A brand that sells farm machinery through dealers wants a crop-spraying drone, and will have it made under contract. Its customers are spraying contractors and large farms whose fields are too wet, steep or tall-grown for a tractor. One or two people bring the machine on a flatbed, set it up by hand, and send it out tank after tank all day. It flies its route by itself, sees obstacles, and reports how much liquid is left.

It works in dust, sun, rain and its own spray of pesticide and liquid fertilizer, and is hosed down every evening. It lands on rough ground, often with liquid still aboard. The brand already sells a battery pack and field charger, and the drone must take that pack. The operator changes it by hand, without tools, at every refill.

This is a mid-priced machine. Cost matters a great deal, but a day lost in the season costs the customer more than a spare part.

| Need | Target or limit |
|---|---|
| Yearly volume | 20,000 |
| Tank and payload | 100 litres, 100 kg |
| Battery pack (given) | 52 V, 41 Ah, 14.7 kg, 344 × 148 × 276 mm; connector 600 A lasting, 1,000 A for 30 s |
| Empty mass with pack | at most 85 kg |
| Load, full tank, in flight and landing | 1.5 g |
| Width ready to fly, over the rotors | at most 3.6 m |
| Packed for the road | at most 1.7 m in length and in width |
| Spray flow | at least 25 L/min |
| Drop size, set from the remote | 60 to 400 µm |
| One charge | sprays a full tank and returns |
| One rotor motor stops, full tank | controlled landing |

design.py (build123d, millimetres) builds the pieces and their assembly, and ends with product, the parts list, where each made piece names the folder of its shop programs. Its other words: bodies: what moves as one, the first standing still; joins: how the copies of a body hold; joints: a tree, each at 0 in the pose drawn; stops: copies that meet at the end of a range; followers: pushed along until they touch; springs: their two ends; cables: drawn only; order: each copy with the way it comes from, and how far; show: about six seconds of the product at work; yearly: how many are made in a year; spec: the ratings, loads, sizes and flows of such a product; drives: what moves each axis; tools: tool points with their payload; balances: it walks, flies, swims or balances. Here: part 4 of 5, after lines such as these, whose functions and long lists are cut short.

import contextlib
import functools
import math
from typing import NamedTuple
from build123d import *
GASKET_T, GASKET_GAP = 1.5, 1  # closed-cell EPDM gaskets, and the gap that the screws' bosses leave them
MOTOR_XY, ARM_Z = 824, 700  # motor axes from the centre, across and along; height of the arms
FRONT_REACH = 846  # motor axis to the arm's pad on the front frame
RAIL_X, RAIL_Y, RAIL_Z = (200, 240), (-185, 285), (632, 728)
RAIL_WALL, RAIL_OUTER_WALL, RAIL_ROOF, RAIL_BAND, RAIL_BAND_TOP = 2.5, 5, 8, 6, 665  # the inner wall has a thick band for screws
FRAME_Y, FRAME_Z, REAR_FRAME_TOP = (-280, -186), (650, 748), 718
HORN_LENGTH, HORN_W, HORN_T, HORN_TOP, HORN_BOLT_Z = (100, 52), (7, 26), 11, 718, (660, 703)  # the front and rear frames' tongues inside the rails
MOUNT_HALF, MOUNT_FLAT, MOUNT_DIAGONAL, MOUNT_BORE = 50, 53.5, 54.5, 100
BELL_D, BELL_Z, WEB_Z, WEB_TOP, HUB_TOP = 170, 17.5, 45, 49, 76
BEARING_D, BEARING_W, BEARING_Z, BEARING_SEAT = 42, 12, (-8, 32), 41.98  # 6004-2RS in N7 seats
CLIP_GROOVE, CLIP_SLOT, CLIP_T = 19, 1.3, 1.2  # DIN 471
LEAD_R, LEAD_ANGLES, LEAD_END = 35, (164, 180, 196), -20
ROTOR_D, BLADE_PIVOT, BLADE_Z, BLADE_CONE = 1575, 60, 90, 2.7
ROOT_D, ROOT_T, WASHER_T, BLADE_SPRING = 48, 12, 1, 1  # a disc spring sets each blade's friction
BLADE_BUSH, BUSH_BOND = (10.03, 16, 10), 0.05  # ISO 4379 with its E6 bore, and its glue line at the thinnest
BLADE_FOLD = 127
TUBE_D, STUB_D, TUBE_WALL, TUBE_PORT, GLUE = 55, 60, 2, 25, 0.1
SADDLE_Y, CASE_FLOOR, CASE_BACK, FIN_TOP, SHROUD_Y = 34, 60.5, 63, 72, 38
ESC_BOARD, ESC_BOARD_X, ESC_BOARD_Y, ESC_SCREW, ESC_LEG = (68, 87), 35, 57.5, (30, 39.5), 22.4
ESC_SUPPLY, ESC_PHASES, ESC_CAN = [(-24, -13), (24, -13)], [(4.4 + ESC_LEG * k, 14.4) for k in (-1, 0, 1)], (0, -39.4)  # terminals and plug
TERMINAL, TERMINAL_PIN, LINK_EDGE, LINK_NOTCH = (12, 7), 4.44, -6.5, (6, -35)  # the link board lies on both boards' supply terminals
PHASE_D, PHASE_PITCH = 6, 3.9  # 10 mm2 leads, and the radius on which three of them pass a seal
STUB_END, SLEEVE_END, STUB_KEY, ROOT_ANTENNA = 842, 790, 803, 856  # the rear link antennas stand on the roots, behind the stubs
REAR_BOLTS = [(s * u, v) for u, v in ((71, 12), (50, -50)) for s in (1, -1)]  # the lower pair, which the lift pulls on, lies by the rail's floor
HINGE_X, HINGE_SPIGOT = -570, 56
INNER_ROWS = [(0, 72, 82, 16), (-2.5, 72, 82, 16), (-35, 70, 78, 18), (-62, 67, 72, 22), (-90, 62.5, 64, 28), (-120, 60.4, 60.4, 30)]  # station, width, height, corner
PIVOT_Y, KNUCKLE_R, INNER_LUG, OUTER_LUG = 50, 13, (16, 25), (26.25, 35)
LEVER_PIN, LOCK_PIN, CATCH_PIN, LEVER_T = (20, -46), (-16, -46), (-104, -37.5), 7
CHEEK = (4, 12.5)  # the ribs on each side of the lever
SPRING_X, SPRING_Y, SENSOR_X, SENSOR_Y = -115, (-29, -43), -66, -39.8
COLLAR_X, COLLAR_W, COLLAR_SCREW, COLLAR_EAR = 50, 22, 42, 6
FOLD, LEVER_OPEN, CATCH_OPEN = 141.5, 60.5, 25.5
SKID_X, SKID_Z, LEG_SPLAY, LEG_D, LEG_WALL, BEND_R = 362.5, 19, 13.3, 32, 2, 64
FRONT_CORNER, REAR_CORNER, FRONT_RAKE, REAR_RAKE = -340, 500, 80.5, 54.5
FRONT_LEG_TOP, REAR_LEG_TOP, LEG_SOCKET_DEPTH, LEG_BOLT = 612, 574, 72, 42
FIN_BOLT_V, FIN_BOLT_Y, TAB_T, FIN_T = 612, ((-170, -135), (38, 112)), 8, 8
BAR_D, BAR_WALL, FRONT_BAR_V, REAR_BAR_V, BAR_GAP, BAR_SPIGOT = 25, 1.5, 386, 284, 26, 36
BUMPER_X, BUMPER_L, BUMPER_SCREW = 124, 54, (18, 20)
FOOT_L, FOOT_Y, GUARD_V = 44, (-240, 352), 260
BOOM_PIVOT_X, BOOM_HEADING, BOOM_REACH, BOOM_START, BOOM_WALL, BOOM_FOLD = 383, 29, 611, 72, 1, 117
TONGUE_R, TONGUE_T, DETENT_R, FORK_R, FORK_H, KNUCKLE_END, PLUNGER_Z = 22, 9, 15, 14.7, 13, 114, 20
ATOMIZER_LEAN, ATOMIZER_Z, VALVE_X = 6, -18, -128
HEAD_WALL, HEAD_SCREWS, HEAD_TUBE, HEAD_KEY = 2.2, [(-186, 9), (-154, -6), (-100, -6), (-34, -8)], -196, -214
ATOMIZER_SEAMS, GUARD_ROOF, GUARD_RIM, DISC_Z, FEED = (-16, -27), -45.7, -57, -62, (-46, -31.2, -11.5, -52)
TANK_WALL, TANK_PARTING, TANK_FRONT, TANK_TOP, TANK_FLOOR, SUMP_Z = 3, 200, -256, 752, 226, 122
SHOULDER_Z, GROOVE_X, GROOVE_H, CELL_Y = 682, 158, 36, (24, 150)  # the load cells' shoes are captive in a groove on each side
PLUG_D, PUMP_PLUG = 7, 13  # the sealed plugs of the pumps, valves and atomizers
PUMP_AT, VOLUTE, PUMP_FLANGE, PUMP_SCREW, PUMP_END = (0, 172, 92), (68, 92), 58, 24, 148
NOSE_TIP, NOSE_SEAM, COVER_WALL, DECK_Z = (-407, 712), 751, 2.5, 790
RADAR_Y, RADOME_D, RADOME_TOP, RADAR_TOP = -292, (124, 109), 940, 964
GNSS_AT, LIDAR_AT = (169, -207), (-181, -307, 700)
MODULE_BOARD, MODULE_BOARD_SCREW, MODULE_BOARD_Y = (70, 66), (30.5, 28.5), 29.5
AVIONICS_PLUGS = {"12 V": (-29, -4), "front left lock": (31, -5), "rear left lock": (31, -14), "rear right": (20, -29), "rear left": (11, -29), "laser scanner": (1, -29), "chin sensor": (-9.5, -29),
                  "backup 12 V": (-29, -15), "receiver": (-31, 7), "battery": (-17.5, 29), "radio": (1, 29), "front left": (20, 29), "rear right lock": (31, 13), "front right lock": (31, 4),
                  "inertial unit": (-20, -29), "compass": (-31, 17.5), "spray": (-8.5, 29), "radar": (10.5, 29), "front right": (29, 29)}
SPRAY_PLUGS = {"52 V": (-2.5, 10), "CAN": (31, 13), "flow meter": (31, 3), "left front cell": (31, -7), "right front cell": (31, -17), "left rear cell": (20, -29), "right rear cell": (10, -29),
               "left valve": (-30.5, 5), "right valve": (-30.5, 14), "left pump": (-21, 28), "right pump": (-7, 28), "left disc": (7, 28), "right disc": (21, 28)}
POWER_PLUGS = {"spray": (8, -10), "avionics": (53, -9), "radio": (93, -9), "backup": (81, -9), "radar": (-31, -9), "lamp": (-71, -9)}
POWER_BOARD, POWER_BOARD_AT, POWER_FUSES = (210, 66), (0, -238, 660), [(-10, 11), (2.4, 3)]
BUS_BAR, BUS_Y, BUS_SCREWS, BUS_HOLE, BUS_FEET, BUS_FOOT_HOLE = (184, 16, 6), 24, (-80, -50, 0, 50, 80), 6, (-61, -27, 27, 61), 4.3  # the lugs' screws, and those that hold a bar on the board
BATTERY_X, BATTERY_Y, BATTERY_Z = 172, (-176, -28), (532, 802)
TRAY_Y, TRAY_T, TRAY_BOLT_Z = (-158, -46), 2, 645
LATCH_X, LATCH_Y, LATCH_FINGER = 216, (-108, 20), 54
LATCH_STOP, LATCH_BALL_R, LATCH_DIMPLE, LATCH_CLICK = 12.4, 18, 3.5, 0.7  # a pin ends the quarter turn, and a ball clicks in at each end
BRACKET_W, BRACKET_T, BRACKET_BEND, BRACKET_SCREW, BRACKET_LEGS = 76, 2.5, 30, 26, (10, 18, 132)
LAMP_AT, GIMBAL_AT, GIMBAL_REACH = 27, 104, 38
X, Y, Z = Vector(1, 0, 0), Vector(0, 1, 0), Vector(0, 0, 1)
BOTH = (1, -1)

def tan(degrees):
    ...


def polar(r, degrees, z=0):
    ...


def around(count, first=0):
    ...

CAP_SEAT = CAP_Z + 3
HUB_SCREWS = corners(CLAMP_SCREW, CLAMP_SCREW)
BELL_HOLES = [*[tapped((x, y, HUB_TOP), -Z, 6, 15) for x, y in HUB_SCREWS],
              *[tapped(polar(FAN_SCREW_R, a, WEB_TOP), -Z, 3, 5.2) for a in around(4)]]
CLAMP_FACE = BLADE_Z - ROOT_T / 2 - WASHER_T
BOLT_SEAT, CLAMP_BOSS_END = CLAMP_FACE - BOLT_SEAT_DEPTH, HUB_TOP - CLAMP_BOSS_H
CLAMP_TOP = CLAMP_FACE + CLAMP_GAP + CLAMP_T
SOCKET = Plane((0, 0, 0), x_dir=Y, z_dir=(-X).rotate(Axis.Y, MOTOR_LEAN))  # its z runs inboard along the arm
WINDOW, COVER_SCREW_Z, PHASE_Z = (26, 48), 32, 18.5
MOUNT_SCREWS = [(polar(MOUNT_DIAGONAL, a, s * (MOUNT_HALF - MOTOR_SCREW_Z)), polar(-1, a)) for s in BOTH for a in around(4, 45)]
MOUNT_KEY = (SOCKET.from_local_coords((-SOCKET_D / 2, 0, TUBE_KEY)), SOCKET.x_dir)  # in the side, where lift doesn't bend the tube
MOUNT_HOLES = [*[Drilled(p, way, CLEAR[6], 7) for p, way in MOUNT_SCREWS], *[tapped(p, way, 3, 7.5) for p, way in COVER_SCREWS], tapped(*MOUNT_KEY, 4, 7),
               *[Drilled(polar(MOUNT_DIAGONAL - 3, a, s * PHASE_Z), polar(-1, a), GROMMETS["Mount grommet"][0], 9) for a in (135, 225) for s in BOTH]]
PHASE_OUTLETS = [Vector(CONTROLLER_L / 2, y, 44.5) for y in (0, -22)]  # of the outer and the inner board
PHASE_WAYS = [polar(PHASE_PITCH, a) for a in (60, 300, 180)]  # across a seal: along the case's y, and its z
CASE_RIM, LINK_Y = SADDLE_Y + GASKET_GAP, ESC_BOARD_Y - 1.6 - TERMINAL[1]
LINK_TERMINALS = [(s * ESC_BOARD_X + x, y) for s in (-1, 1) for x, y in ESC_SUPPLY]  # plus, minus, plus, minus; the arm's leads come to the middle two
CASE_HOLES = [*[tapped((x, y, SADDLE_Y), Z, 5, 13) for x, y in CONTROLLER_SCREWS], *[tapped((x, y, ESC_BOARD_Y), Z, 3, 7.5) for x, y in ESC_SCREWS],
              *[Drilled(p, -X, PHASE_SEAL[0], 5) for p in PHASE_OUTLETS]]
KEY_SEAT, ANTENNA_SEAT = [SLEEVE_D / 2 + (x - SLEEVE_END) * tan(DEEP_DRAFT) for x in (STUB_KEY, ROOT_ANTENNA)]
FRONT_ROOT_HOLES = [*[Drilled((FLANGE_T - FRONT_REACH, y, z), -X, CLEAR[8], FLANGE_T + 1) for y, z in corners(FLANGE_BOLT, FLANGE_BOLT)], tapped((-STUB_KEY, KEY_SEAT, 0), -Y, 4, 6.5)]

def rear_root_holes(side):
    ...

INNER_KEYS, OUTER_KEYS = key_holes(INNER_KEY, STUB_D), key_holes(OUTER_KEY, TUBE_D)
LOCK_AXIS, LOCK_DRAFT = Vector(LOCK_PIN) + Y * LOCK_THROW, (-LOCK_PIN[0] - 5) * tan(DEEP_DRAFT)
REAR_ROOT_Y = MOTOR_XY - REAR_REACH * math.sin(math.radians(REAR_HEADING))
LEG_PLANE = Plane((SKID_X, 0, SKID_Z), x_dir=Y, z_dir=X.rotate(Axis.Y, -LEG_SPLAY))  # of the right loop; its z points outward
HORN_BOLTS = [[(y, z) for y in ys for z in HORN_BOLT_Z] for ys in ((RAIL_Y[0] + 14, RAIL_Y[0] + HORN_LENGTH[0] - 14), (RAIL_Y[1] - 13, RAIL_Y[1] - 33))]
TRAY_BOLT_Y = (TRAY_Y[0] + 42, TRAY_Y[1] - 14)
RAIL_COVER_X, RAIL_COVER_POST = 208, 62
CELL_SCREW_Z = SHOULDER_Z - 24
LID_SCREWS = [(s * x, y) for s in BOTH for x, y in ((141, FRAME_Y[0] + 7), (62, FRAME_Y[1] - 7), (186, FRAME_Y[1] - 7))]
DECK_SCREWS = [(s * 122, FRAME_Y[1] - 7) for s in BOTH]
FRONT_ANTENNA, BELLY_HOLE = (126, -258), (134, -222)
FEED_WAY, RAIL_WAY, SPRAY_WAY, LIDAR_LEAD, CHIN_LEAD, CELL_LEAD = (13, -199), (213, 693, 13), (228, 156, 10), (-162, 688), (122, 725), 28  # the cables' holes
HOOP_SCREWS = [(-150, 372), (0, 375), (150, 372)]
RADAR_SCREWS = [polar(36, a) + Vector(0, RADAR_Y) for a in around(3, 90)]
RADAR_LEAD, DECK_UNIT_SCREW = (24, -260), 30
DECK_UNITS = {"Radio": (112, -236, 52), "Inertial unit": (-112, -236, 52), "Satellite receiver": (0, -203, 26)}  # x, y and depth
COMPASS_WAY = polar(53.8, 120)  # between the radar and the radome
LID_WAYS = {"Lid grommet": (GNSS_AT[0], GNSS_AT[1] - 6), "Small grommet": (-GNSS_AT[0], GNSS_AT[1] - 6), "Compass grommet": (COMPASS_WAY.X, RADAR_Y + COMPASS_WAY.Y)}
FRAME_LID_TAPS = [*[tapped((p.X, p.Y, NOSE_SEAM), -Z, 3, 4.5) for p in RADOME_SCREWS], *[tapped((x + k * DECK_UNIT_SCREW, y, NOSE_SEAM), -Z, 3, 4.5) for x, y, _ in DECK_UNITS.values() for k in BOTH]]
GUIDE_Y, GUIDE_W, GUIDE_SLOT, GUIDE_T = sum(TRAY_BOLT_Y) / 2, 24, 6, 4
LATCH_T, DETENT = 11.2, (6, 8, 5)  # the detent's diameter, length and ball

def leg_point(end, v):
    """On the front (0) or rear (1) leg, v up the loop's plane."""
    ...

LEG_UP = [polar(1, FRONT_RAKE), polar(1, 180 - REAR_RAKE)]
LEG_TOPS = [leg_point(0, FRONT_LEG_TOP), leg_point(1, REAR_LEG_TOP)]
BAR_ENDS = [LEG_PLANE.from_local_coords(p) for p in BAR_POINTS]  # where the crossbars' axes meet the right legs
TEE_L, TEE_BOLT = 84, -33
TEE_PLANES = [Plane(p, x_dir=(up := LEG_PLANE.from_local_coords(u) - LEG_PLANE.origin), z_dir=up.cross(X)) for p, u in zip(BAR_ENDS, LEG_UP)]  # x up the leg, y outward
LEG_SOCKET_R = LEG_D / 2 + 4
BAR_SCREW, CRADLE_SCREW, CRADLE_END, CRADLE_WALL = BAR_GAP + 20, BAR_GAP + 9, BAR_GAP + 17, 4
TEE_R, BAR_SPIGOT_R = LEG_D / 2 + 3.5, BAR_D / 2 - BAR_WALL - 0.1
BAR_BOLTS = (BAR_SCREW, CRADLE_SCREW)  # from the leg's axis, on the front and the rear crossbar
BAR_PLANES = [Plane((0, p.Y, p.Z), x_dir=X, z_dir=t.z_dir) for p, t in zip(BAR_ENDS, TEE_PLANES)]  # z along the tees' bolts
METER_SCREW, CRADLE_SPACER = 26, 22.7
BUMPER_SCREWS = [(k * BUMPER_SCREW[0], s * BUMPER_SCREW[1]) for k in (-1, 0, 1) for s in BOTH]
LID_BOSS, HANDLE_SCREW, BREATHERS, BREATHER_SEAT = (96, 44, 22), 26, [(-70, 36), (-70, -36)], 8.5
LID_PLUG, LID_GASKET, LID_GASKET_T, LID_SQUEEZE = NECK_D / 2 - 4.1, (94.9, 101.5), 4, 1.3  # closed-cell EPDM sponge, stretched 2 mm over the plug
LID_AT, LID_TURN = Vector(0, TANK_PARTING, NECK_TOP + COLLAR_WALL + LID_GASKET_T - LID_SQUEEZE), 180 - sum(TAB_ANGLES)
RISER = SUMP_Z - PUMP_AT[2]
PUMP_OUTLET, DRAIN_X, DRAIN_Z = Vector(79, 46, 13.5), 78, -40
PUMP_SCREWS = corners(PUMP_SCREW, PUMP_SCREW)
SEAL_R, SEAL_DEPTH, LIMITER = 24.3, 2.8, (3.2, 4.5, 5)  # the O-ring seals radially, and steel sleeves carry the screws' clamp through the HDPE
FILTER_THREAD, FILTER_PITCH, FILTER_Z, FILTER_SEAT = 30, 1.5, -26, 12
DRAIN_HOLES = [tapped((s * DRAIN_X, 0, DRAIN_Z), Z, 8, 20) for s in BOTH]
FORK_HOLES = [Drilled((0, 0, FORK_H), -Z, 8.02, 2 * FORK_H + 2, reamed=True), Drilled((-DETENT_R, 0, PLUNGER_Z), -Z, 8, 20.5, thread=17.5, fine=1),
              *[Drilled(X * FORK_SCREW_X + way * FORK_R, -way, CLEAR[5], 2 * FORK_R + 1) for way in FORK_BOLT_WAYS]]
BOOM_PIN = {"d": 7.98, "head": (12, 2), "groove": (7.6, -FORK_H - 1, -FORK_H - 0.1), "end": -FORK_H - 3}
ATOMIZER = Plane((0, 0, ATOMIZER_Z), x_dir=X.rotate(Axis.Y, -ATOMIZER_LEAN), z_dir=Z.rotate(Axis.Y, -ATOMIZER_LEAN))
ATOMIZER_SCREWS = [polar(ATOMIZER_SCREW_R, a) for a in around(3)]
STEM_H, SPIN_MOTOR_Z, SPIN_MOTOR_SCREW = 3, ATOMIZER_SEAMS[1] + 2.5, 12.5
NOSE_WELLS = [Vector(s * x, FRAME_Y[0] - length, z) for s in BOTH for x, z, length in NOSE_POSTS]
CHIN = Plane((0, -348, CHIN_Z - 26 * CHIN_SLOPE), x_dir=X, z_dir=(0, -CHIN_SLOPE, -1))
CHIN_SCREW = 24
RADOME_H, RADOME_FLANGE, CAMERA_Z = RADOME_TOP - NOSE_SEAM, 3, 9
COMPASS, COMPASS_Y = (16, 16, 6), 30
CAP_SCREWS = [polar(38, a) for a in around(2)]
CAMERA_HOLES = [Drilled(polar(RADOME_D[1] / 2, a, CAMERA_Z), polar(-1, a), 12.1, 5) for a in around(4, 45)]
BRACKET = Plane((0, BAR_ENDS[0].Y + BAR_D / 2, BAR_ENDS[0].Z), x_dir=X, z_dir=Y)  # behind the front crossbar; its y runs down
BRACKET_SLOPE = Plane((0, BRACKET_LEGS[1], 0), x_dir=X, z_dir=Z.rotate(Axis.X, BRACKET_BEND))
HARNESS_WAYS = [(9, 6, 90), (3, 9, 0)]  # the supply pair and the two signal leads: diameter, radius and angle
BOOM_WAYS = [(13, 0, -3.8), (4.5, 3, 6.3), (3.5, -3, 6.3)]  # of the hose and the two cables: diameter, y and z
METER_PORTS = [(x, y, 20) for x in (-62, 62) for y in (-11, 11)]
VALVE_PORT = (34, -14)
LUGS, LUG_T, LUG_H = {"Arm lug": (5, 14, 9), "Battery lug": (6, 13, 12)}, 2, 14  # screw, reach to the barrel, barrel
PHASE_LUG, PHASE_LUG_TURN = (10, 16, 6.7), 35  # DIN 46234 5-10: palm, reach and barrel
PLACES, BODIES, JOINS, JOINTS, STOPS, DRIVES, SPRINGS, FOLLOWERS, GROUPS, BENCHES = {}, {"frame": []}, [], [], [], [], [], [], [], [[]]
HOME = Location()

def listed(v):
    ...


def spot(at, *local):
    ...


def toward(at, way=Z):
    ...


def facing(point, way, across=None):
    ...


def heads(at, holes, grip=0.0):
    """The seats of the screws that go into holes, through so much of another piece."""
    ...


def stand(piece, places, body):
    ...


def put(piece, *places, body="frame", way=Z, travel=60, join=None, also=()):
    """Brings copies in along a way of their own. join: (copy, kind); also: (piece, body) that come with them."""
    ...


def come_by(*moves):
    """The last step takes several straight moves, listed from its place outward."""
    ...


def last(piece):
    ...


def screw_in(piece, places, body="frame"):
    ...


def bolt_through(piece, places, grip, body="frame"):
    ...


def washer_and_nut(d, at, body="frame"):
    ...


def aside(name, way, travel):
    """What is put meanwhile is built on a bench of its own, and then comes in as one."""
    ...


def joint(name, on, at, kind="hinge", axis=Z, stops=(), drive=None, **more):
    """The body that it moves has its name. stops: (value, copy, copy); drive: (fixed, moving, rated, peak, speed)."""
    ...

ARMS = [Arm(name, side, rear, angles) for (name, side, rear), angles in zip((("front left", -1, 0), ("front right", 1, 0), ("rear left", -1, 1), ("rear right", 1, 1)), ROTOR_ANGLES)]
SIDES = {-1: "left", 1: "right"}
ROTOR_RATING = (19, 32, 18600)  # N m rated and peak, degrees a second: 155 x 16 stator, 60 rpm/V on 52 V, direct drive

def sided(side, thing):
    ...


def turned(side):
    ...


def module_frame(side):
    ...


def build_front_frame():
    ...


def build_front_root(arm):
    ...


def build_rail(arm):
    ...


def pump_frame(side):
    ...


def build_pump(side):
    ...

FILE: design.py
def build_tank():
    pump, lid = Pos(PUMP_AT), Pos(LID_AT)
    with aside("tank", Y, 760):
        tank = put("Tank", HOME)
        collar = put("Filler collar", lid, join=(tank, "weld"))
        body = put("Pump body", pump, way=-Z, join=(tank, "weld"))
        put("Limiter sleeve", *[pump_frame(s) * Pos(x, y, -LIMITER[2]) for s in BOTH for x, y in PUMP_SCREWS], travel=20, join=(body, "press"))
        put("Strainer", pump * Pos(0, 0, FILTER_Z), way=-Z)
        put("Drain plug", *heads(pump, DRAIN_HOLES), travel=24)
        for side in BOTH:
            build_pump(side)
    JOINS.extend([tank, f"Load cell-{k + 1}", "rests"] for k in range(4))
    with aside("filler cap", Z, 40):
        cap = put("Tank lid", lid, body="filler cap")
        gasket = put("Lid gasket", lid * Pos(0, 0, -LID_GASKET_T), body="filler cap", way=-Z, join=(cap, "press"))
        put("Breather", *[lid * Pos(*at, BREATHER_SEAT) for at in BREATHERS], body="filler cap", join=(cap, "snap"))
        put("Lid handle", lid * Pos(0, 0, 7 + LID_BOSS[2]), body="filler cap")
        screw_in("Plastics screw", [lid * Pos(s * HANDLE_SCREW, 0, 10 + LID_BOSS[2]) for s in BOTH], "filler cap")
    BENCHES[-1][-1]["turn"] = {"at": listed(LID_AT), "axis": listed(Z), "angle": LID_TURN}
    joint("filler cap", "frame", lid, range=[0, LID_TURN], holds_by=[gasket, collar], stops=[(a, cap, collar) for a in (0, LID_TURN)])


def build_rear_frame():
    put("Rear frame", HOME, way=Y, travel=120)
    screw_in("Rail screw", [facing((s * RAIL_X[1], y, z), X * s) for s in BOTH for y, z in HORN_BOLTS[1]])
    put("Rear cover", HOME, travel=110)
    screw_in("Deck screw", [Pos(x, y, REAR_FRAME_TOP + 2.5) for x, y in HOOP_SCREWS])


def build_legs(side):
    plane = Plane(sided(side, LEG_PLANE.origin), x_dir=Y, z_dir=sided(side, LEG_PLANE.z_dir) * side)
    at, outward = plane.location, Rot(180 * (side < 0), 0, 0)
    with aside(f"{SIDES[side]} legs", X * side, 150):
        loop = put(f"Skid loop {SIDES[side]}", at)
        put("Skid sleeve", *[at * facing((y, 0, 0), X, -Z) for y in FOOT_Y], at * facing(leg_point(0, GUARD_V), LEG_UP[0], Z), way=-Y, join=(loop, "snap"))
        put("Skid guard", at * facing((FRONT_CORNER + BEND_R / tan(FRONT_RAKE / 2), BEND_R, 0), polar(-1, FRONT_RAKE / 2), polar(1, FRONT_RAKE / 2 + 90)), join=(loop, "glue"))
        for end, word in enumerate(("Front", "Rear")):
            tee = Plane(sided(side, TEE_PLANES[end].origin), x_dir=sided(side, TEE_PLANES[end].x_dir), z_dir=TEE_PLANES[end].z_dir * side).location
            put(f"{word} tee{' left' * (end and side < 0)}", tee, way=X, travel=420)
            bolt_through("Leg bolt", [tee * Pos(TEE_BOLT, 0, 0) * outward * Rot(180 * (1 - end), 0, 0) * Pos(0, 0, TEE_R)], 2 * TEE_R)
            socket = at * facing(LEG_TOPS[end], Z, LEG_UP[end])
            put(f"{word} leg socket", socket, way=X, travel=100)
            bolt_through("Leg bolt", [socket * outward * Pos(-LEG_BOLT, 0, LEG_SOCKET_R)], 2 * LEG_SOCKET_R)
    screw_in("Leg screw", [at * Pos(y, FIN_BOLT_V, 0) * outward * Pos(0, 0, TAB_T / 2) for end in FIN_BOLT_Y for y in end])


METER = facing((0, BAR_ENDS[1].Y + BAR_D / 2, BAR_ENDS[1].Z), Y, X)
SLOPE_FRONT = BRACKET.location * BRACKET_SLOPE.location * Rot(0, 180, 0)  # the bracket's sloping face; its y runs down


def build_front_crossbar():
    with aside("front crossbar", X, 700):
        bar = put("Front crossbar", BAR_PLANES[0].location)
        for side in BOTH:
            at = facing((side * BUMPER_X, BAR_ENDS[0].Y, BAR_ENDS[0].Z), -Y, X)
            put("Tank bumper", at * Rot(180, 0, 0), join=(bar, "clamp"))
            put("Bumper clamp", at, join=(bar, "clamp"))
            screw_in("Long plastics screw", [at * Pos(x, y, 4) for x, y in BUMPER_SCREWS])


def bar_bolts(end):
    return [BAR_PLANES[end].location * Rot(180 * (1 - end), 0, 0) * Pos(s * (BAR_ENDS[end].X - BAR_BOLTS[end]), 0, BAR_D / 2) for s in BOTH]


def build_rear_crossbar():
    with aside("rear crossbar", BAR_PLANES[1].z_dir, 140):
        put("Rear crossbar", BAR_PLANES[1].location)
        put("Cradle spacer", *[at * Pos(0, 0, -CRADLE_SPACER) for at in bar_bolts(1)], travel=30)
        put("Flow meter", METER)
        put("Bar spacer", *[METER * Pos(s * METER_SCREW, 0, -BAR_D) for s in BOTH], way=-Z, travel=30)
        screw_in("Bracket bolt", [METER * Pos(s * METER_SCREW, 0, -BAR_D) * Rot(180, 0, 0) for s in BOTH])
    bolt_through("Fork bolt", bar_bolts(1), BAR_D + CRADLE_WALL)


def build_lamp():
    lamp, gimbal = SLOPE_FRONT * Pos(0, LAMP_AT, 0), SLOPE_FRONT * Pos(0, GIMBAL_AT, 0)
    camera = Pos(spot(gimbal, 0, 0, GIMBAL_REACH))
    with aside("lamp and camera", -Z, 230):
        put("Lamp bracket", BRACKET.location)
        put("Lamp body", lamp, also=[("Lamp lens", "frame")])
        yoke = put("Gimbal yoke", gimbal)
        BENCHES[-1][-1]["put"] += stand("Gimbal camera", [camera], "camera tilt")
        screw_in("Panel screw", [at * Pos(s * BRACKET_SCREW, 0, -BRACKET_T) * Rot(180, 0, 0) for at in (lamp, gimbal) for s in BOTH])
    put("Bar spacer", *[BRACKET.location * Pos(s * BRACKET_SCREW, 0, -BAR_D) for s in BOTH], way=-Z, travel=30)
    bolt_through("Bracket bolt", [BRACKET.location * Pos(s * BRACKET_SCREW, 0, -BAR_D) * Rot(180, 0, 0) for s in BOTH], BAR_D + BRACKET_T)
    come_by(Y * 14, Z * 50, Y * -200)
    joint("camera tilt", "frame", camera, axis=X, range=[0, 90], drive=(yoke, last("Gimbal camera"), 0.02, 0.05, 90))


def fork_frame(side):
    return Pos(side * BOOM_PIVOT_X, BAR_ENDS[1].Y, BAR_ENDS[1].Z) * turned(side)


def boom_frame(side):
    return fork_frame(side) * Rot(0, 0, side * BOOM_HEADING)


def build_boom(side):
    name, disc, lock = (f"{SIDES[side]} {word}" for word in ("boom", "atomizer", "boom lock"))
    fork, boom = fork_frame(side), boom_frame(side)
    head, plunger = boom * Pos(BOOM_REACH, 0, 0), fork * Pos(-DETENT_R, 0, PLUNGER_Z)
    at = head * ATOMIZER.location
    fixed = put("Boom fork", fork, way=X, travel=70)
    bolt_through("Fork bolt", heads(fork, [FORK_HOLES[2 + (side < 0)]]), 2 * FORK_R)
    with aside(name, toward(fork, X), 70):
        put("Head shell A", head, body=name)
        with aside(disc, toward(head, -Y), 70):
            put("Atomizer ring", at, body=name)
            motor = put("Atomizer motor", at, body=name, travel=70, also=[("Atomizer shaft", disc)])
            screw_in("Board screw", [at * facing((0, s * SPIN_MOTOR_SCREW, ATOMIZER_SEAMS[1]), -Z) for s in BOTH], name)
            put("Atomizer cap", at, body=name)
            with aside(f"{disc}'s guard", toward(at, -Z), 70):
                guard = put("Atomizer guard", at, body=name)
                put("Feed tube", at, body=name, join=(guard, "glue"))
            screw_in("Atomizer screw", [at * facing(p + Z * GUARD_ROOF, -Z) for p in ATOMIZER_SCREWS], name)
            put("Spray disc", at, body=disc, way=-Z)
            put("Disc spring", at * Pos(0, 0, DISC_Z - 0.5), body=disc, way=-Z)
            put("Lock nut M5", at * facing((0, 0, DISC_Z - 0.5), -Z), body=disc)
        put("Valve", head * Pos(VALVE_X, 0, ATOMIZER_Z), body=name, way=-Y)
        tube = put("Boom tube", boom, body=name, way=-Y)
        put("Boom bush", boom * Pos(BOOM_START + 1, 0, 0), body=name, way=-X, travel=20, join=(tube, "press"))
        put("Head shell B", head, body=name, way=-Y)
        bolt_through("Head screw", [head * facing((x, -4 * side, z), -Y * side) for x, z in HEAD_SCREWS], 8, name)
        knuckle = put("Boom knuckle", boom * Rot(180 * (side < 0), 0, 0), body=name, way=-X, travel=70, join=(tube, "glue"))
    put("Boom pin", fork)
    put("Boom circlip", fork * Pos(0, 0, BOOM_PIN["groove"][1] + 0.05), way=-Z, travel=20)
    put("Plunger body", plunger, travel=30, also=[("Plunger pin", lock)])
    joint(lock, "frame", plunger, "slide", range=[0, 4])
    joint(name, "frame", fork, axis=-Z * side, range=[0, BOOM_FOLD], after={lock: 4}, holds_by=[last("Plunger pin"), knuckle], stops=[(0, knuckle, fixed), (BOOM_FOLD, knuckle, fixed)])
    joint(disc, name, at, drive=(motor, last("Atomizer shaft"), 0.1, 0.25, 90000))  # 15 L/min at 2500 rpm and coarse drops; 1.7 L/min at full speed and the finest


def build_motor(arm, level):
    at, rotor, up = arm.motor(level), arm.rotor(level), 1 - 2 * level
    spun, out = at * Rot(0, 0, up * arm.angles[level]), toward(at)
    with aside(f"{rotor}'s motor", out, 50):
        base = put("Motor base", at, body=arm.name)
        for z, way in zip(BEARING_Z, (-Z, Z)):
            put("Bearing outer ring", at * Pos(0, 0, z), body=arm.name, way=way, travel=40, join=(base, "press"), also=[("Bearing inner ring", rotor)])
        stator = put("Stator", at, body=arm.name, travel=80, join=(base, "glue"), also=[("Winding", arm.name)])
        with aside(f"{rotor}'s bell", out, 80):
            bell = put("Motor bell", spun, body=rotor)
            shaft = put("Motor shaft", spun, body=rotor, travel=110, join=(bell, "press"))
            magnets = put("Magnet ring", spun, body=rotor, way=-Z, join=(bell, "glue"))
        JOINS.extend([f"Bearing inner ring-{len(PLACES['Bearing inner ring']) - k}", shaft, "press"] for k in (0, 1))
        put("Shaft circlip", spun * Pos(0, 0, BEARING_Z[0] - CLIP_T - 0.05), body=rotor, way=-Z, travel=30)
        put("Fan ring", spun, body=rotor)
        put("Fan cap", spun, body=rotor)
        screw_in("Fan screw", heads(spun, BELL_HOLES[4:], CAP_SEAT - WEB_TOP), rotor)
    screw_in("Motor screw", [arm.mount * facing(p, -way) for p, way in MOUNT_SCREWS[4 * level:4 * level + 4]], arm.name)
    joint(rotor, arm.name, at, axis=Z * up, drive=(stator, magnets, *ROTOR_RATING))
    pivots, blades = [spun * Rot(0, 0, a) * Pos(BLADE_PIVOT, 0, 0) for a in (0, 180)], [f"{rotor} blade {k}" for k in (1, 2)]
    put("Inner clamp", spun, body=rotor, travel=30)
    washers = put("Blade washer", *[p * Pos(0, 0, CLAMP_FACE) for p in pivots], body=rotor, travel=20)
    sense, copies = "anticlockwise" if arm.hand * up > 0 else "clockwise", []
    for p, blade in zip(pivots, blades):
        seat = p * Pos(0, 0, BLADE_Z) * Rot(180 * level, 0, 0)
        with aside(blade, out, 30):
            copies.append(put(f"Blade {sense}", seat, body=blade))
            put(f"Blade panel {sense}", seat, body=blade, way=-Z, travel=20, join=(copies[-1], "glue"))
            put("Blade bush", seat * Pos(0, 0, -BLADE_BUSH[2] / 2), body=blade, travel=20, join=(copies[-1], "glue"))
    put("Blade washer", *[p * Pos(0, 0, BLADE_Z + ROOT_T / 2) for p in pivots], body=rotor, travel=20)
    put("Blade spring", *[p * Pos(0, 0, BLADE_Z + ROOT_T / 2 + WASHER_T) for p in pivots], body=rotor, travel=20)
    clamp = put("Outer clamp", spun, body=rotor, travel=40)
    screw_in("Hub screw", [spun * Pos(x, y, CLAMP_TOP) for x, y in HUB_SCREWS], rotor)
    put("Blade bolt", *[p * Pos(0, 0, BOLT_SEAT) for p in pivots], body=rotor, travel=45)
    for p, blade, copy, washer in zip(pivots, blades, copies, washers):
        ends = [-BLADE_FOLD, BLADE_FOLD]
        joint(blade, rotor, p * Pos(0, 0, BLADE_Z), axis=Z * up, range=ends, holds_by=[washer, copy], stops=[(a, copy, clamp) for a in ends])


def link_frame(arm):
    """On the boards' terminals, with z toward the tube."""
    return arm.controller * Pos(0, 0, LINK_Y) * Rot(180, 0, 0)


def phase_lugs(arm, up):
    """Those of the outer (1) or the inner board (-1); they point to their own lanes."""
    return [link_frame(arm) * Pos(up * ESC_BOARD_X + x, y, 0) * Rot(0, 0, -up * PHASE_LUG_TURN) for x, y in ESC_PHASES]


def supply_lugs(arm):
    """Plus and minus, with their barrels in the saddle's port."""
    (x, y), reach = LINK_TERMINALS[2], LUGS["Arm lug"][1]
    return [link_frame(arm) * Pos(s * x, y, 1.6) * Rot(0, 0, 90 + s * math.degrees(math.acos(-y / reach))) for s in BOTH]


def build_controller(arm):
    at, link, name = arm.controller, link_frame(arm), arm.name
    saddle = put("Controller saddle", at, body=name)
    put("Controller shroud", at * Rot(180, 0, 0), body=name)
    put("Controller gasket", at * Pos(0, 0, SADDLE_Y), body=name, travel=20, join=(saddle, "glue"))
    with aside(f"{name} controller", toward(at), 50):
        case = put("Controller case", at, body=name)
        put("Phase seal", *[at * facing(p - X * 1.15, X, Y) for p in PHASE_OUTLETS], body=name, travel=20, join=(case, "snap"))
        put("Thermal pad", *[at * Pos(s * ESC_BOARD_X, 0, ESC_BOARD_Y) for s in BOTH], body=name, way=-Z, travel=40, join=(case, "glue"))
        for up in BOTH:
            seat = link * Pos(up * ESC_BOARD_X, 0, -TERMINAL[1])
            with aside(f"{name} board {1 + (up < 0)}", toward(link), 50):
                board = put("Controller board", seat * Pos(0, 0, -1.6), body=name)
                put("Board terminal", *[seat * Pos(x, y, 0) for x, y in [*ESC_SUPPLY, *ESC_PHASES]], body=name, travel=15, join=(board, "solder"))
        screw_in("Board screw", heads(at, CASE_HOLES[4:8], 1.6), name)
        put("Link board", link, body=name, travel=30)
        lugs = [*phase_lugs(arm, 1), *phase_lugs(arm, -1)]
        put("Phase lug", *lugs, body=name, travel=30)
        put("Arm lug", *supply_lugs(arm), body=name, travel=30)
        screw_in("Short screw", [*[lug * Pos(0, 0, LUG_T) for lug in lugs], *[link * Pos(x, y, 1.6) for x, y in LINK_TERMINALS[::3]]], name)
        screw_in("Lug screw", [lug * Pos(0, 0, LUG_T) for lug in supply_lugs(arm)], name)
    screw_in("Controller screw", heads(at, CASE_HOLES[:4], SADDLE_Y + 5), name)


def build_arm(arm):
    at, hinge, mount, name = arm.at, arm.hinge, arm.mount, arm.name
    lever, catch, out = f"{name} lever", f"{name} catch", toward(at, X)
    pivot = Pos(spot(hinge, 0, PIVOT_Y, 0))
    root = f"{arm.root}-{1 + (arm.side > 0 and not arm.rear)}"
    stub = put("Arm stub", at, way=X, travel=90, join=(root, "glue"))
    screw_in("Panel screw", heads(arm.sided, (rear_root_holes(1) if arm.rear else FRONT_ROOT_HOLES)[4:5]))
    if arm.rear:
        put("Link antenna", at * Pos(-ROOT_ANTENNA, 0, ANTENNA_SEAT), travel=20)
    with aside(f"{name} inner hinge", out, 90):
        inner = put("Inner hinge", hinge)
        put("Hinge bush", *[pivot * facing(Z * s * INNER_LUG[1], Z * s) for s in BOTH], travel=30, join=(inner, "press"))
        put("Lock pin", hinge * Pos(LOCK_AXIS))
        washer_and_nut(6, hinge * facing(LOCK_AXIS - Z * (CHEEK[1] - LOCK_DRAFT), -Z))
        put("Lock sensor", hinge * facing((SENSOR_X, SENSOR_Y, 0), -Y), travel=30)
        put("Harness clamp", hinge * facing(X * (INNER_ROWS[-1][0] - HINGE_SPIGOT), X, Y), way=-Z, travel=20, join=(inner, "press"))
    JOINS.append([inner, stub, "glue"])
    screw_in("Short screw", heads(hinge, INNER_KEYS, TUBE_WALL + GLUE))
    with aside(f"{name} arm", out, 90):
        outer = put("Outer hinge", hinge, body=name)
        tube = put("Arm tube", arm.sided, body=name, way=X, travel=90, join=(outer, "glue"))
        screw_in("Short screw", heads(hinge, OUTER_KEYS, TUBE_WALL + GLUE), name)
        put("Arm collar", *[hinge * Pos(COLLAR_X, 0, 0) * Rot(a, 0, 0) for a in (0, 180)], body=name)
        bolt_through("Collar screw", [at * Pos(HINGE_X + COLLAR_X, s * COLLAR_SCREW, COLLAR_EAR) for s in BOTH], 2 * COLLAR_EAR, name)
        build_controller(arm)
        holder = put("Motor mount", mount, body=name, way=-SOCKET.z_dir, travel=80, join=(tube, "glue"))
        put("Mount grommet", *heads(mount, MOUNT_HOLES[-4:]), body=name, travel=12, join=(holder, "snap"))
        screw_in("Panel screw", [mount * facing(MOUNT_KEY[0], -MOUNT_KEY[1])], name)
    put("Hinge bolt", pivot * Pos(0, 0, -OUTER_LUG[1]), body=name, travel=110)
    washer_and_nut(10, pivot * facing(Z * -OUTER_LUG[1], -Z), name)
    handle = put("Lock lever", hinge, body=lever, way=-Y)
    put("Lever bolt", hinge * Pos(*LEVER_PIN, -CHEEK[1]), body=name)
    washer_and_nut(6, hinge * facing((*LEVER_PIN, -CHEEK[1]), -Z), name)
    spring = put("Catch spring", hinge * facing((SPRING_X, SPRING_Y[0], 0), -Y), travel=30)
    pawl = put("Safety catch", hinge, body=catch, way=-X, travel=30)
    put("Catch pin", hinge * Pos(*CATCH_PIN, 0), join=(inner, "press"))
    SPRINGS.append({"copy": spring, "from": ["frame", listed(spot(hinge, SPRING_X, SPRING_Y[0], 0))], "to": [catch, listed(spot(hinge, SPRING_X, SPRING_Y[1], 0))]})
    clear = {key: value for other in ARMS if other.side == arm.side for key, value in other.stowed().items()}
    joint(name, "frame", hinge * Pos(0, PIVOT_Y, 0), range=[0, FOLD], after={**clear, catch: CATCH_OPEN, lever: LEVER_OPEN}, holds_by=[handle, last("Lock pin")], stops=[(0, outer, inner), (FOLD, outer, inner)])
    joint(catch, "frame", hinge * Pos(*CATCH_PIN, 0), axis=-Z, range=[0, CATCH_OPEN], stops=[(0, pawl, handle), (CATCH_OPEN, pawl, stub)])
    joint(lever, name, hinge * Pos(*LEVER_PIN, 0), range=[0, LEVER_OPEN], after={catch: CATCH_OPEN}, holds_by=[pawl, handle], stops=[(0, handle, last("Lock pin")), (LEVER_OPEN, handle, outer)])
    for level in (1, 0):
        build_motor(arm, level)
    put("Mount cover", *[mount * facing(Y * s * MOUNT_FLAT, Y * s, X) for s in BOTH], body=name, travel=20)
    screw_in("Cover screw", heads(mount, MOUNT_HOLES[8:12], 2.5), name)

def build_nose():
    radar, cap = Pos(0, RADAR_Y, NOSE_SEAM), Pos(0, RADAR_Y, RADOME_TOP)
    with aside("frame lid", Z, 60):
        lid = put("Frame lid", HOME)
        put("Frame gasket", Pos(0, 0, FRAME_Z[1] - GASKET_T), way=-Z, travel=20, join=(lid, "glue"))
        for piece, at in LID_WAYS.items():
            put(piece, Pos(*at, NOSE_SEAM), travel=20, join=(lid, "snap"))
        put("Radar", radar)
        screw_in("Panel screw", [facing(p + Z * FRAME_Z[1], -Z) for p in RADAR_SCREWS])
        for piece, (x, y, _) in DECK_UNITS.items():
            put(piece, Pos(x, y, NOSE_SEAM))
        screw_in("Board screw", heads(HOME, FRAME_LID_TAPS[3:], 3))
    screw_in("Deck screw", [Pos(x, y, NOSE_SEAM) for x, y in LID_SCREWS])
    with aside("radome", Z, 200):
        radome = put("Radome", radar)
        put("Compass", cap * Pos(0, COMPASS_Y, 0), travel=20, join=(radome, "glue"))  # 270 mm above the bus bars
        with aside("vision head", Z, 30):
            shell = put("Radome cap", cap)
            put("Vision camera", *heads(cap, CAMERA_HOLES), travel=25, join=(shell, "glue"))
        screw_in("Plastics screw", [cap * facing(p - Z * 2.4, -Z) for p in CAP_SCREWS])
    screw_in("Board screw", heads(HOME, FRAME_LID_TAPS[:3], RADOME_FLANGE))
    with aside("nose", -Y, 140):
        put("Nose cover", HOME)
        put("Chin sensor", CHIN.location)
        screw_in("Cover screw", [CHIN.location * facing((s * CHIN_SCREW, 0, -COVER_WALL), -Z) for s in BOTH])
    screw_in("Panel screw", [facing(p - Y * COVER_WALL, -Y) for p in NOSE_WELLS])
    with aside("deck", Z, 230):
        put("Deck cover", HOME)
        put("Satellite antenna", *[Pos(s * GNSS_AT[0], GNSS_AT[1], DECK_Z) for s in BOTH])
        put("Antenna nut", *[facing((s * GNSS_AT[0], GNSS_AT[1], DECK_Z - COVER_WALL), -Z) for s in BOTH])
    screw_in("Deck screw", [Pos(x, y, NOSE_SEAM + COVER_WALL) for x, y in DECK_SCREWS])


def build_battery():
    top = RAIL_Z[1]
    put("Battery", HOME, body="battery", travel=300)
    for side in BOTH:
        for word, y in zip(("battery", "tank"), LATCH_Y):
            at, name = Pos(side * LATCH_X, y, top) * turned(side), f"{SIDES[side]} {word} latch"
            seat = at * Pos(0, -LATCH_BALL_R, 0.2)
            with aside(name, Z, 0):
                latch = put("Turn latch", at, body=name)
                put("Detent body", seat, body=name, way=-Z, travel=20, join=(latch, "press"), also=[("Detent ball", f"{name} ball")])
            come_by(Z, X * side * 80)
            put("Latch spring", at * Pos(0, 0, LATCH_T), travel=20)
            put("Latch pivot", at, travel=30)
            pin = put("Stop pin", at * facing((LATCH_STOP, LATCH_STOP, 0), -Z), way=-Z, travel=20, join=(f"Rail {SIDES[side]}-1", "press"))
            joint(name, "frame", at, range=[0, 90], holds_by=[last("Detent ball"), f"Rail {SIDES[side]}-1"], stops=[(a, latch, pin) for a in (0, 90)])
            joint(f"{name} ball", name, seat, "slide", range=[0, 1])
            FOLLOWERS.append({"joint": f"{name} ball", "between": [last("Detent ball"), f"Rail {SIDES[side]}-1"], "toward": -1})
        at = Pos(side * RAIL_COVER_X, LATCH_Y[0], top) * turned(side)
        put("Rail cover", at, travel=90)
        screw_in("Panel screw", [at * Pos(0, s * RAIL_COVER_POST, 3) for s in BOTH])
    joint("battery", "frame", Pos(0, sum(BATTERY_Y) / 2, BATTERY_Z[0]), "slide", range=[0, 290], comes_out=True, holds_by="hand", after={f"{word} battery latch": 90 for word in SIDES.values()},
          stops=[(0, "Battery-1", "Battery tray-1")])  # lifted by hand, it falls back onto its tray, and the latches keep it there


def build_drone():
    build_front_frame()
    for arm in ARMS[:2]:
        build_front_root(arm)
    for arm in ARMS[2:]:
        build_rail(arm)
    put("Battery tray", HOME, way=-Z, travel=60)
    put("Battery guide", *[facing((s * (RAIL_X[0] - TRAY_T), GUIDE_Y, TRAY_BOLT_Z), -X * s, Z) for s in BOTH], travel=20)
    screw_in("Cell screw", [facing((s * (RAIL_X[0] - TRAY_T - GUIDE_T), y, TRAY_BOLT_Z), -X * s) for s in BOTH for y in TRAY_BOLT_Y])
    build_legs(-1)
    build_front_crossbar()
    build_legs(1)
    bolt_through("Crossbar bolt", bar_bolts(0), BAR_D)
    build_tank()  # it comes out the same way, aft between the legs, once the rear crossbar and the rear frame are off
    build_rear_frame()
    build_rear_crossbar()
    build_lamp()
    for side in BOTH:
        build_boom(side)
    build_nose()
    build_battery()
    for arm in ARMS:
        build_arm(arm)


build_drone()


def copies(name, piece):
    return [at * piece for at in PLACES[name]]


# ---------------------------------------------------------------- leads and hoses

CABLES = []
HUB = Vector(0, POWER_BOARD_AT[1], 694)  # the free room over the power board
WALL_WAYS = [Vector(), *[polar(8, a) for a in around(12)], *[polar(4, a) for a in around(6, 15)]]  # side by side in a module's grommet


def lead(d, *runs, finish="black rubber"):
    """Each run is a body's name, or points on the body named last; the frame to begin with."""
    body, stations = "frame", []
    for run in runs:
        if isinstance(run, str):
            body = run
        else:
            stations += [(body, Vector(p)) for p in run]
    ways = [stations[min(k + 1, len(stations) - 1)][1] - stations[max(k - 1, 0)][1] for k in range(len(stations))]
    CABLES.append({"d": d, "finish": finish, "through": [[on, [round(c, 1) for c in p], [round(c, 2) for c in way.normalized()]] for (on, p), way in zip(stations, ways)]})


def on(at, *points):
    return [spot(at, *p) for p in points]


def of_side(side, *points):
    return [sided(side, Vector(p)) for p in points]


def from_module(side, plug):
    """From a plug of the avionics (1) or the spray board (-1), back through the frame's wall."""
    plugs = AVIONICS_PLUGS if side > 0 else SPRAY_PLUGS
    (px, py), way = plugs[plug], WALL_WAYS[list(plugs).index(plug)]
    start = Vector(px, -py)
    return on(module_frame(side), start + Z * (MODULE_BOARD_Y - 7), start * 0.85 + Z * 15, start * 0.3 + way * 0.7 + Z * 9, way + Z * 3, way - Z * 8, way * 1.5 + Z * (FRAME_Y[0] - HUB.Y + 8))


def from_power(plug):
    at = Vector(POWER_BOARD_AT) + Vector(POWER_PLUGS[plug])
    return [at + Z * 10, at + Z * 26]


def along_rail(side, place, to):
    """place: the upper (1) or lower (-1) way out of the front frame, and where in it. Behind the horn it sinks, to pass between the rear arm's spacers."""
    level, u, v = place
    x, z, low, back = RAIL_WAY[0] + u, RAIL_WAY[1] + level * RAIL_WAY[2] + v, ARM_Z + (REAR_BOLTS[0][1] + REAR_BOLTS[-1][1]) / 2 + 11 * level + v, FRAME_Y[1]
    return of_side(side, (x - 55, back - 38, z), (x - 10, back - 24, z), (x, back - 7, z), (x, back + 10, z), (x, RAIL_Y[0] + HORN_LENGTH[0], z), (x + 6, -10, low), (x + 6, to, low))


def into_arm(arm, u, v, place):
    """From the front frame, or by the rail, to the middle of the stub."""
    if arm.rear:
        way = [*along_rail(arm.side, place, REAR_ROOT_Y - 58), *of_side(arm.side, (RAIL_X[1] - 18, REAR_ROOT_Y - 14 + u, ARM_Z - 3 + v), (RAIL_X[1] - 2.5, REAR_ROOT_Y + u, ARM_Z + v))]
    else:
        way = on(arm.at, (-FRONT_REACH - 34, u, v - 2), (-FRONT_REACH - 4, u, v))
    return [*way, *on(arm.at, (-STUB_KEY - 12, u, v))]


def through_hinge(arm, angle, r):
    """The clamp in the inner half holds it; two loose turns in the arm's tube give the 100 mm that folding takes."""
    def across(x, radius, turn=0):
        return (x, *tuple(polar(radius, angle + turn))[:2])

    return [on(arm.at, *[across(HINGE_X - x, r) for x in (184, 170, 156, 130)], across(HINGE_X - 45, 12)), arm.name,
            on(arm.at, across(HINGE_X + 50, 8), *[across(HINGE_X + 100 + 25 * k, 18, 90 * k) for k in range(9)])]


# Between each phase lug and its seal, over the boards: of the outer board, and of the inner one
PHASE_LANES = [[[(40, 0, 6), (52, -2, 7.8)], [(60, 0.5, 2), (68, -2, 1)], []],
               [[(-31, 29, 4), (-18, 31.5, 4.4), (58, 31, 4.4), (72, 27, 4.4)], [(-12, 26, 6.5), (-3, 25, 10), (10, 24.5, 10.2), (30, 24.5, 8), (62, 24, 8)], [(12, 25.5, 2), (26, 24.5, 1), (66, 24, 1)]]]


def wire_phases(arm, up):
    """The board that lies by the higher seal drives the upper motor."""
    board, side = int(up < 0), arm.side
    level, (_, reach, barrel) = int(up * side > 0), PHASE_LUG
    high, angle, outlet = 1 - 2 * level, 180 - 45 * side, PHASE_OUTLETS[board]
    for lug, lane, way, end in zip(phase_lugs(arm, up), PHASE_LANES[board], [PHASE_WAYS[k] for k in ((1, 0, 2), (2, 1, 0))[board]], LEAD_ANGLES):
        seal, bundle = outlet + (0, way.X, way.Y), (polar(way.Y, angle - 90 * side) - Z * way.X * side) * 0.89
        lead(PHASE_D, arm.name, on(lug, (reach, 0, barrel / 2), (reach + 2, 0, barrel / 2)), on(link_frame(arm), *lane), on(arm.controller, seal - X * 7, seal, seal + X * 6, seal + (30, -outlet.Y / 4 - 6 * high * side * (1 - board), 8)),
             on(arm.mount, *[polar(r, angle, high * PHASE_Z) + bundle for r in (64, 56, 49, 42)], polar(33, 180 - 28 * side, high * 17) + bundle),
             on(arm.motor(level), polar(LEAD_R, end, LEAD_END - 5), polar(LEAD_R, end, LEAD_END)))


def wire_arm(arm):
    side, case, link = arm.side, arm.controller, link_frame(arm)
    (supply_d, supply_r, _), (signal_d, signal_r, _), reach = *HARNESS_WAYS, LUGS["Arm lug"][1]
    for up, end, finish in zip(BOTH, supply_lugs(arm), ("red rubber", "black rubber")):
        lug = Vector(POWER_BOARD_AT) + (side * (BUS_SCREWS[3 + arm.rear] - reach), up * BUS_Y, 1.6 + BUS_BAR[2] + LUG_H)
        lead(supply_d, [lug, lug + Z * 6, lug + (side * 26, -up * 4, 32 - 10 * arm.rear)], into_arm(arm, 0, 4.8 * up, (up, -3.8, 0)), *through_hinge(arm, 90 * up, supply_r),
             on(case, (-34, -8 * up * side, -8), (7 * up - 8, -4 * up * side, 2 - 4 * up), (5.5 * up, 0, 19)), on(end, (reach, 0, LUG_H + 5), (reach, 0, LUG_H)), finish=finish)
        wire_phases(arm, up)
    lead(signal_d, from_module(1, arm.name), into_arm(arm, -6.5, 0, (1, 3, 4)), *through_hinge(arm, 180, signal_r), on(case, (-30, 0, 8), (-10, -8, 12), (0, -8.5, 22), (0, -8.5, 36)),
         on(link, (0, 6, -1), (0, -4, -2.6), (0, -20, -2.6), (-14, ESC_CAN[1] + 6, -2), (-ESC_BOARD_X - 2, ESC_CAN[1] + 2, -2)))
    lead(signal_d, arm.name, on(link, *[(x + 2, ESC_CAN[1], -2) for x in (-ESC_BOARD_X, 0, ESC_BOARD_X - 4)]))
    lead(signal_d, from_module(1, f"{arm.name} lock"), into_arm(arm, 6.5, 0, (1, 6, 1)), on(arm.at, *[(HINGE_X - x, signal_r, 0) for x in (184, 170, 156)]),
         on(arm.hinge, (-120, 0, 0), (SENSOR_X - 12, -6, 0), (SENSOR_X, SENSOR_Y + 24, 0), (SENSOR_X, SENSOR_Y + 18, 0)))
    if arm.rear:
        lead(2.5, antenna_lead(side, 1), into_arm(arm, -6.5, -3, (1, 2.5, 0))[:-1], on(arm.at, (-ROOT_ANTENNA - 18, -10 * side, 8), (-ROOT_ANTENNA, 0, ANTENNA_SEAT - 6)))


def through_lid(side, u, v):
    x, y = LID_WAYS["Lid grommet"]
    return of_side(side, *[(x + u, y + v, z) for z in (NOSE_SEAM + 5, NOSE_SEAM - 1, FRAME_Z[1] - 8)], (x + u - 24, HUB.Y + v + 10, FRAME_Z[1] - 24))


def deck_lead(side, u, v):
    """From the radio (1) or the inertial unit (-1), down through the lid."""
    x, y, _ = DECK_UNITS["Radio"]
    return [*of_side(side, (x + 24.5, y + 16 + v, NOSE_SEAM + 11 + u), (x + 44 + u, y + 21 + v, NOSE_SEAM + 14 + u)), *through_lid(side, u, v)]


def antenna_lead(side, rear):
    u, v = ((-2.5, 5.2), (1.6, 0), (5.8, 1.4), (5.8, -1.6))[2 * rear + (side > 0)]
    return [*deck_lead(1, u, v), HUB + (side * 70, 0, 24)]


def down_rear_leg(side, plug, u, v):
    """From the spray board by the rail, and down behind the rear leg to its tee."""
    beside = [LEG_PLANE.from_local_coords(leg_point(1, at) + polar(off + u, 90 - REAR_RAKE) + Z * (v + 6)) for at, off in ((470, 26), (400, 22), (340, 28))]
    x, y = SPRAY_WAY[0] + 0.7 * u, SPRAY_WAY[1] + math.copysign(SPRAY_WAY[2], v)
    return [*from_module(-1, plug), *along_rail(side, (-1, 2.7 + 0.6 * u, (1.4 - 0.17 * u) * v), y - 26), *of_side(side, *[(x, y, RAIL_Z[0] + z) for z in (9, 0, -20)], *beside)]


def wire_spray(side):
    """The hoses are moulded to shape, and an ear clamp holds each end, which isn't drawn"""
    name, boom, bar = f"{SIDES[side]} boom", boom_frame(side), BAR_ENDS[1]
    head, outlet = boom * Pos(BOOM_REACH, 0, 0), Vector(PUMP_AT) + sided(side, PUMP_OUTLET)
    port, inlet = [on(METER, (side * METER_PORTS[-1][0], y, 20))[0] for y in (-11, 11)]
    valve = [(VALVE_X + s * VALVE_PORT[0], 0, ATOMIZER_Z + VALVE_PORT[1]) for s in (-1, 1)]
    (hose, _, under), *cables = BOOM_WAYS
    lead(17, [outlet, outlet + (0, 40, 6), outlet + (side * 24, 100, 80), inlet + (side * 40, 0, -34), inlet + X * side * 16, inlet])
    lead(hose, [port, *of_side(side, (130, bar.Y + 28, bar.Z + 8), (260, bar.Y + 30, bar.Z + 4), (bar.X, bar.Y + 34, bar.Z + 6), (bar.X + 36, bar.Y + 38, bar.Z - 10), (BOOM_PIVOT_X - 14, bar.Y + 30, bar.Z - 40))], name,
         on(boom, (26, 0, -36), (48, 0, -14), (BOOM_START, 0, under), (BOOM_START + 24, 0, under)), on(head, (-230, 0, under), (-198, 0, -4.5), (-181, 0, -17), (-172, 0, -30), valve[0]))
    lead(12, name, on(head, valve[1], (-70, 0, -43)), on(head * ATOMIZER.location, (FEED[0], 0, FEED[1])))
    word = SIDES[side]
    ends = {f"{word} disc": [(-160, 2, 19), (-142, 0, 29), (-114, 0, 29), (-50, 0, 9), (-8, 0, -4), (0, 0, -18.5)], f"{word} valve": [(-160, -3, 9), (VALVE_X - 20, 0, 12)]}
    for (plug, end), (d, u, v) in zip(ends.items(), cables):
        lead(d, down_rear_leg(side, plug, u, 3), of_side(side, (BOOM_PIVOT_X - 20, bar.Y + 26 + u, bar.Z + 56)), name, on(boom, (38, u, 22), (56, u, 9), (BOOM_START, u, v), (BOOM_START + 24, u, v)),
             on(head, (-230, u, v), (-188, 3.2 * u, -1), (-172, 2 * u, 3), *end))
    behind = of_side(side, (bar.X - 30, bar.Y + 34, bar.Z + 20), (170, bar.Y + 20, bar.Z + 18))
    lead(5, down_rear_leg(side, f"{word} pump", 3, -3), behind, of_side(side, (130, bar.Y + 16, bar.Z - 50), (166, PUMP_AT[1] + 50, PUMP_AT[2] + 30)), on(pump_frame(side), (0, PUMP_PLUG, 68), (0, PUMP_PLUG, 54), (0, 18, 43)))
    if side < 0:
        lead(4, down_rear_leg(side, "flow meter", -3, -3), [p + Z * 6 for p in behind], on(METER, (-70, -24, 8), (-47, -16, 8)))
    for k, y in enumerate(CELL_Y):
        way = [(RAIL_X[0] + x, y + CELL_LEAD - back, CELL_SCREW_Z + up) for x, back, up in ((RAIL_BAND + 3, 0, 0), (-3, 0, 0), (-7, 2, 8), (-3, 8, 14))]
        lead(3, from_module(-1, f"{word} {('front', 'rear')[k]} cell"), along_rail(side, (1, 5.5 - 3 * k, -2.5 - 2.5 * k), y + 10), of_side(side, *way))


def wire_nose():
    (x, y), receiver = BELLY_HOLE, Vector(*DECK_UNITS["Satellite receiver"][:2], NOSE_SEAM + 11)
    for s in BOTH:
        socket, lug = Vector(-s * FEED_WAY[0], FEED_WAY[1], FRAME_Z[0] + 6), Vector(POWER_BOARD_AT) + (s * LUGS["Battery lug"][1], s * BUS_Y, 1.6 + BUS_BAR[2] + LUG_H)
        lead(12, [socket, socket + Z * 8, socket + (-s * 8, 0, 42), (socket + lug) / 2 + Z * (58 - 6 * s), lug + (s * 6, 0, 24), lug + Z * 5, lug], finish=("red rubber", "black rubber")[s < 0])
    lead(4, from_power("avionics"), from_module(1, "12 V")[::-1])
    lead(4, from_power("backup"), from_module(1, "backup 12 V")[::-1])
    lead(6, from_power("spray"), from_module(-1, "52 V")[::-1])
    lead(3, from_module(1, "battery"), [(FEED_WAY[0] + x, FEED_WAY[1] - y, FRAME_Z[0] + z) for x, y, z in ((14, 10, 28), (5, 4, 7))])  # to the battery's signal pins
    lead(3, from_module(1, "spray"), from_module(-1, "CAN")[::-1])
    for d, start, u in ((5, [*from_power("radar"), HUB + (-10, -8, 24)], -2), (3, from_module(1, "radar"), 3)):
        lead(d, start, [(RADAR_LEAD[0] + u, RADAR_LEAD[1], z) for z in (FRAME_Z[1] - 14, FRAME_Z[1] - 4, NOSE_SEAM)])
    inward = COMPASS_WAY * 0.9
    lead(3, on(Pos(0, RADAR_Y, RADOME_TOP), (0, COMPASS_Y - COMPASS[1] / 2, 3), (0, 9, 5), (0, 4, -1), (-3, 8, -8), inward * 0.8 - Z * 11, inward - Z * 26, inward - Z * 110),
         on(Pos(0, RADAR_Y, NOSE_SEAM), *[COMPASS_WAY + Z * z for z in (45, 8, 0, -10)]), from_module(1, "compass")[::-1])
    for hole in CAMERA_HOLES:
        way = Vector(hole.along)
        lead(2.5, on(Pos(0, RADAR_Y, RADOME_TOP), Vector(hole.at) + way * 12, way * -14 + Z * CAMERA_Z, way * -3, way * -3 - Z * 17))
    for side in BOTH:
        lead(3, of_side(side, (*GNSS_AT, DECK_Z - 11), (GNSS_AT[0] - 10, GNSS_AT[1] + 2, DECK_Z - 20), *[(x, receiver.Y - 2, receiver.Z + 6) for x in (134, 104)], (60, receiver.Y + 5, receiver.Z), receiver + (24.5, 5, 0)))
        lead(2.5, antenna_lead(side, 0), of_side(side, (*FRONT_ANTENNA, FRAME_Z[0] + 26), (*FRONT_ANTENNA, FRAME_Z[0] + 6)))
    lead(3, of_side(-1, receiver + (24.5, -1, 0), (140, receiver.Y - 1, receiver.Z + 2)), through_lid(-1, 0, 2.5), from_module(1, "receiver")[::-1])
    lead(4, deck_lead(-1, 0, -1.8), from_module(1, "inertial unit")[::-1])
    lead(3, deck_lead(1, 2, -4.6), from_module(1, "radio")[::-1])
    lead(4, deck_lead(1, 2, 4.4), from_power("radio")[::-1])
    lead(4, from_module(1, "laser scanner"), [(LIDAR_LEAD[0] + 30, HUB.Y - 10, LIDAR_LEAD[1]), (LIDAR_LEAD[0], FRAME_Y[0] + 14, LIDAR_LEAD[1]), (LIDAR_LEAD[0], FRAME_Y[0] + 7, LIDAR_LEAD[1])])
    lead(4, from_module(1, "chin sensor"), [(CHIN_LEAD[0] - 24, HUB.Y - 4, CHIN_LEAD[1]), *[(CHIN_LEAD[0], FRAME_Y[0] + y, CHIN_LEAD[1]) for y in (18, 6, -4)], (CHIN_LEAD[0] - 4, FRAME_Y[0] - 18, CHIN_LEAD[1]), (104, -326, 718), (60, -345, 708)], on(CHIN.location, (0, 0, -50), (0, 0, -10), (0, 0, 0)))
    bar = BAR_ENDS[0]
    lead(6, deck_lead(1, -3.8, 0), [HUB + (60, 0, 34), HUB + (-90, 6, 10), *[(-x, y, FRAME_Z[0] + z) for z in (20, 2, -20)], (-x + 10, y - 20, 565), (-50, TANK_FRONT - 8, 542), (0, TANK_FRONT - 16, 495), (-12, TANK_FRONT - 6, 435), (-30, TANK_FRONT + 6, bar.Z)],
         on(SLOPE_FRONT, (44, 50, -14), (40, GIMBAL_AT, -22), (0, GIMBAL_AT, -16), (0, GIMBAL_AT, 0)))
    lead(6, from_power("lamp"), [HUB + (-40, 0, 4), HUB + (60, 0, 4), *[(x, y, FRAME_Z[0] + z) for z in (20, 2, -20)], (186, y - 28, 560), (228, bar.Y + 18, bar.Z + 50), (218, bar.Y + 18, bar.Z), (192, bar.Y + 13, bar.Z - 36), (132, bar.Y + 16, 302), (66, bar.Y + 50, 296)],
         on(SLOPE_FRONT, (-42, GIMBAL_AT - 34, -12), (-20, GIMBAL_AT - 44, -18), (0, LAMP_AT + 8, -14), (0, LAMP_AT, 0)))


wire_nose()
for arm in ARMS:
    wire_arm(arm)
for side in BOTH:
    wire_spray(side)

# From the sump through each pump, and through each atomizer's feed tube; the hoses join them.
FLOWS = [{"of": "water", "bar": 1.5, "bore": 6, "in": listed(start), "out": listed(end)} for side in BOTH for start, end in (
    (Vector(PUMP_AT) + Z * RISER, Vector(PUMP_AT) + sided(side, PUMP_OUTLET) - Y * 2),
    on(boom_frame(side) * Pos(BOOM_REACH, 0, 0) * ATOMIZER.location, (FEED[0] + 2, 0, FEED[1]), (FEED[2], 0, FEED[3] + 2)))]

TURNS, REAR_STOWED = 1440, 130
SPIN = {arm.rotor(level): arm.hand * up * TURNS for arm in ARMS for level, up in enumerate(BOTH)}
SPRAY = {f"{word} {unit}": 2 * TURNS for word in SIDES.values() for unit in ("pump", "atomizer")}
SHOW = [
    {"light": True, "seconds": 0.2},
    {"move": {**SPIN, **SPRAY, "camera tilt": 60}, "seconds": 3.4, "steady": True},
    {"move": {**{key: SPIN.get(key, 0) + value for arm in ARMS for key, value in arm.stowed().items()}, **{f"{arm.name} catch": CATCH_OPEN for arm in ARMS}}, "seconds": 1},
    {"move": {**{f"{arm.name} lever": LEVER_OPEN for arm in ARMS}, **{f"{word} boom lock": 4 for word in SIDES.values()}}, "seconds": 0.4},
    {"move": {**{arm.name: FOLD for arm in ARMS[:2]}, **{f"{word} boom": BOOM_FOLD for word in SIDES.values()}}, "seconds": 1},
    {"move": {arm.name: REAR_STOWED for arm in ARMS[2:]}, "seconds": 0.8},
]


# ---------------------------------------------------------------- materials and purchases

STEEL, DIE_CAST, WROUGHT, SHEET, NYLON = "alloy steel 42CrMo4", "aluminium A380", "aluminium 6061-T6", "aluminium 5052-H32", "PA6-GF30"
# The plastics are sunlight-proof grades. The boards are lacquered, and each lies in a case with a gasket.
BLACK, ANODISED, DARK, CARBON, CREAM, PALE, GREY, ORANGE = "#1d1d20 paint", "#1d1d20 anodised aluminium", "#202023 plastic", "#23262e plastic", "#dfdbcd paint", "#dcd9ce plastic", "#b4b2ae plastic", "#f28c18 plastic"
MADE = {
    "Front frame": (DIE_CAST, BLACK), "Rail left": (WROUGHT, ANODISED), "Rail right": (WROUGHT, ANODISED), "Rear frame": (DIE_CAST, BLACK),
    "Rear cover": ("ASA", PALE), "Frame lid": (SHEET, ANODISED), "Battery tray": (SHEET, ANODISED), "Battery guide": (NYLON, DARK),
    "Turn latch": (NYLON, ORANGE), "Rail cover": ("ASA", PALE), "Front root": (DIE_CAST, BLACK), "Rear root": (DIE_CAST, BLACK), "Rear root left": (DIE_CAST, BLACK),
    "Arm stub": (WROUGHT, ANODISED), "Arm tube": (WROUGHT, ANODISED), "Inner hinge": (DIE_CAST, BLACK), "Outer hinge": (DIE_CAST, BLACK),
    "Lock lever": (STEEL, BLACK), "Safety catch": (NYLON, ORANGE), "Catch spring": ("stainless steel 304", "stainless steel"), "Arm collar": (DIE_CAST, BLACK),
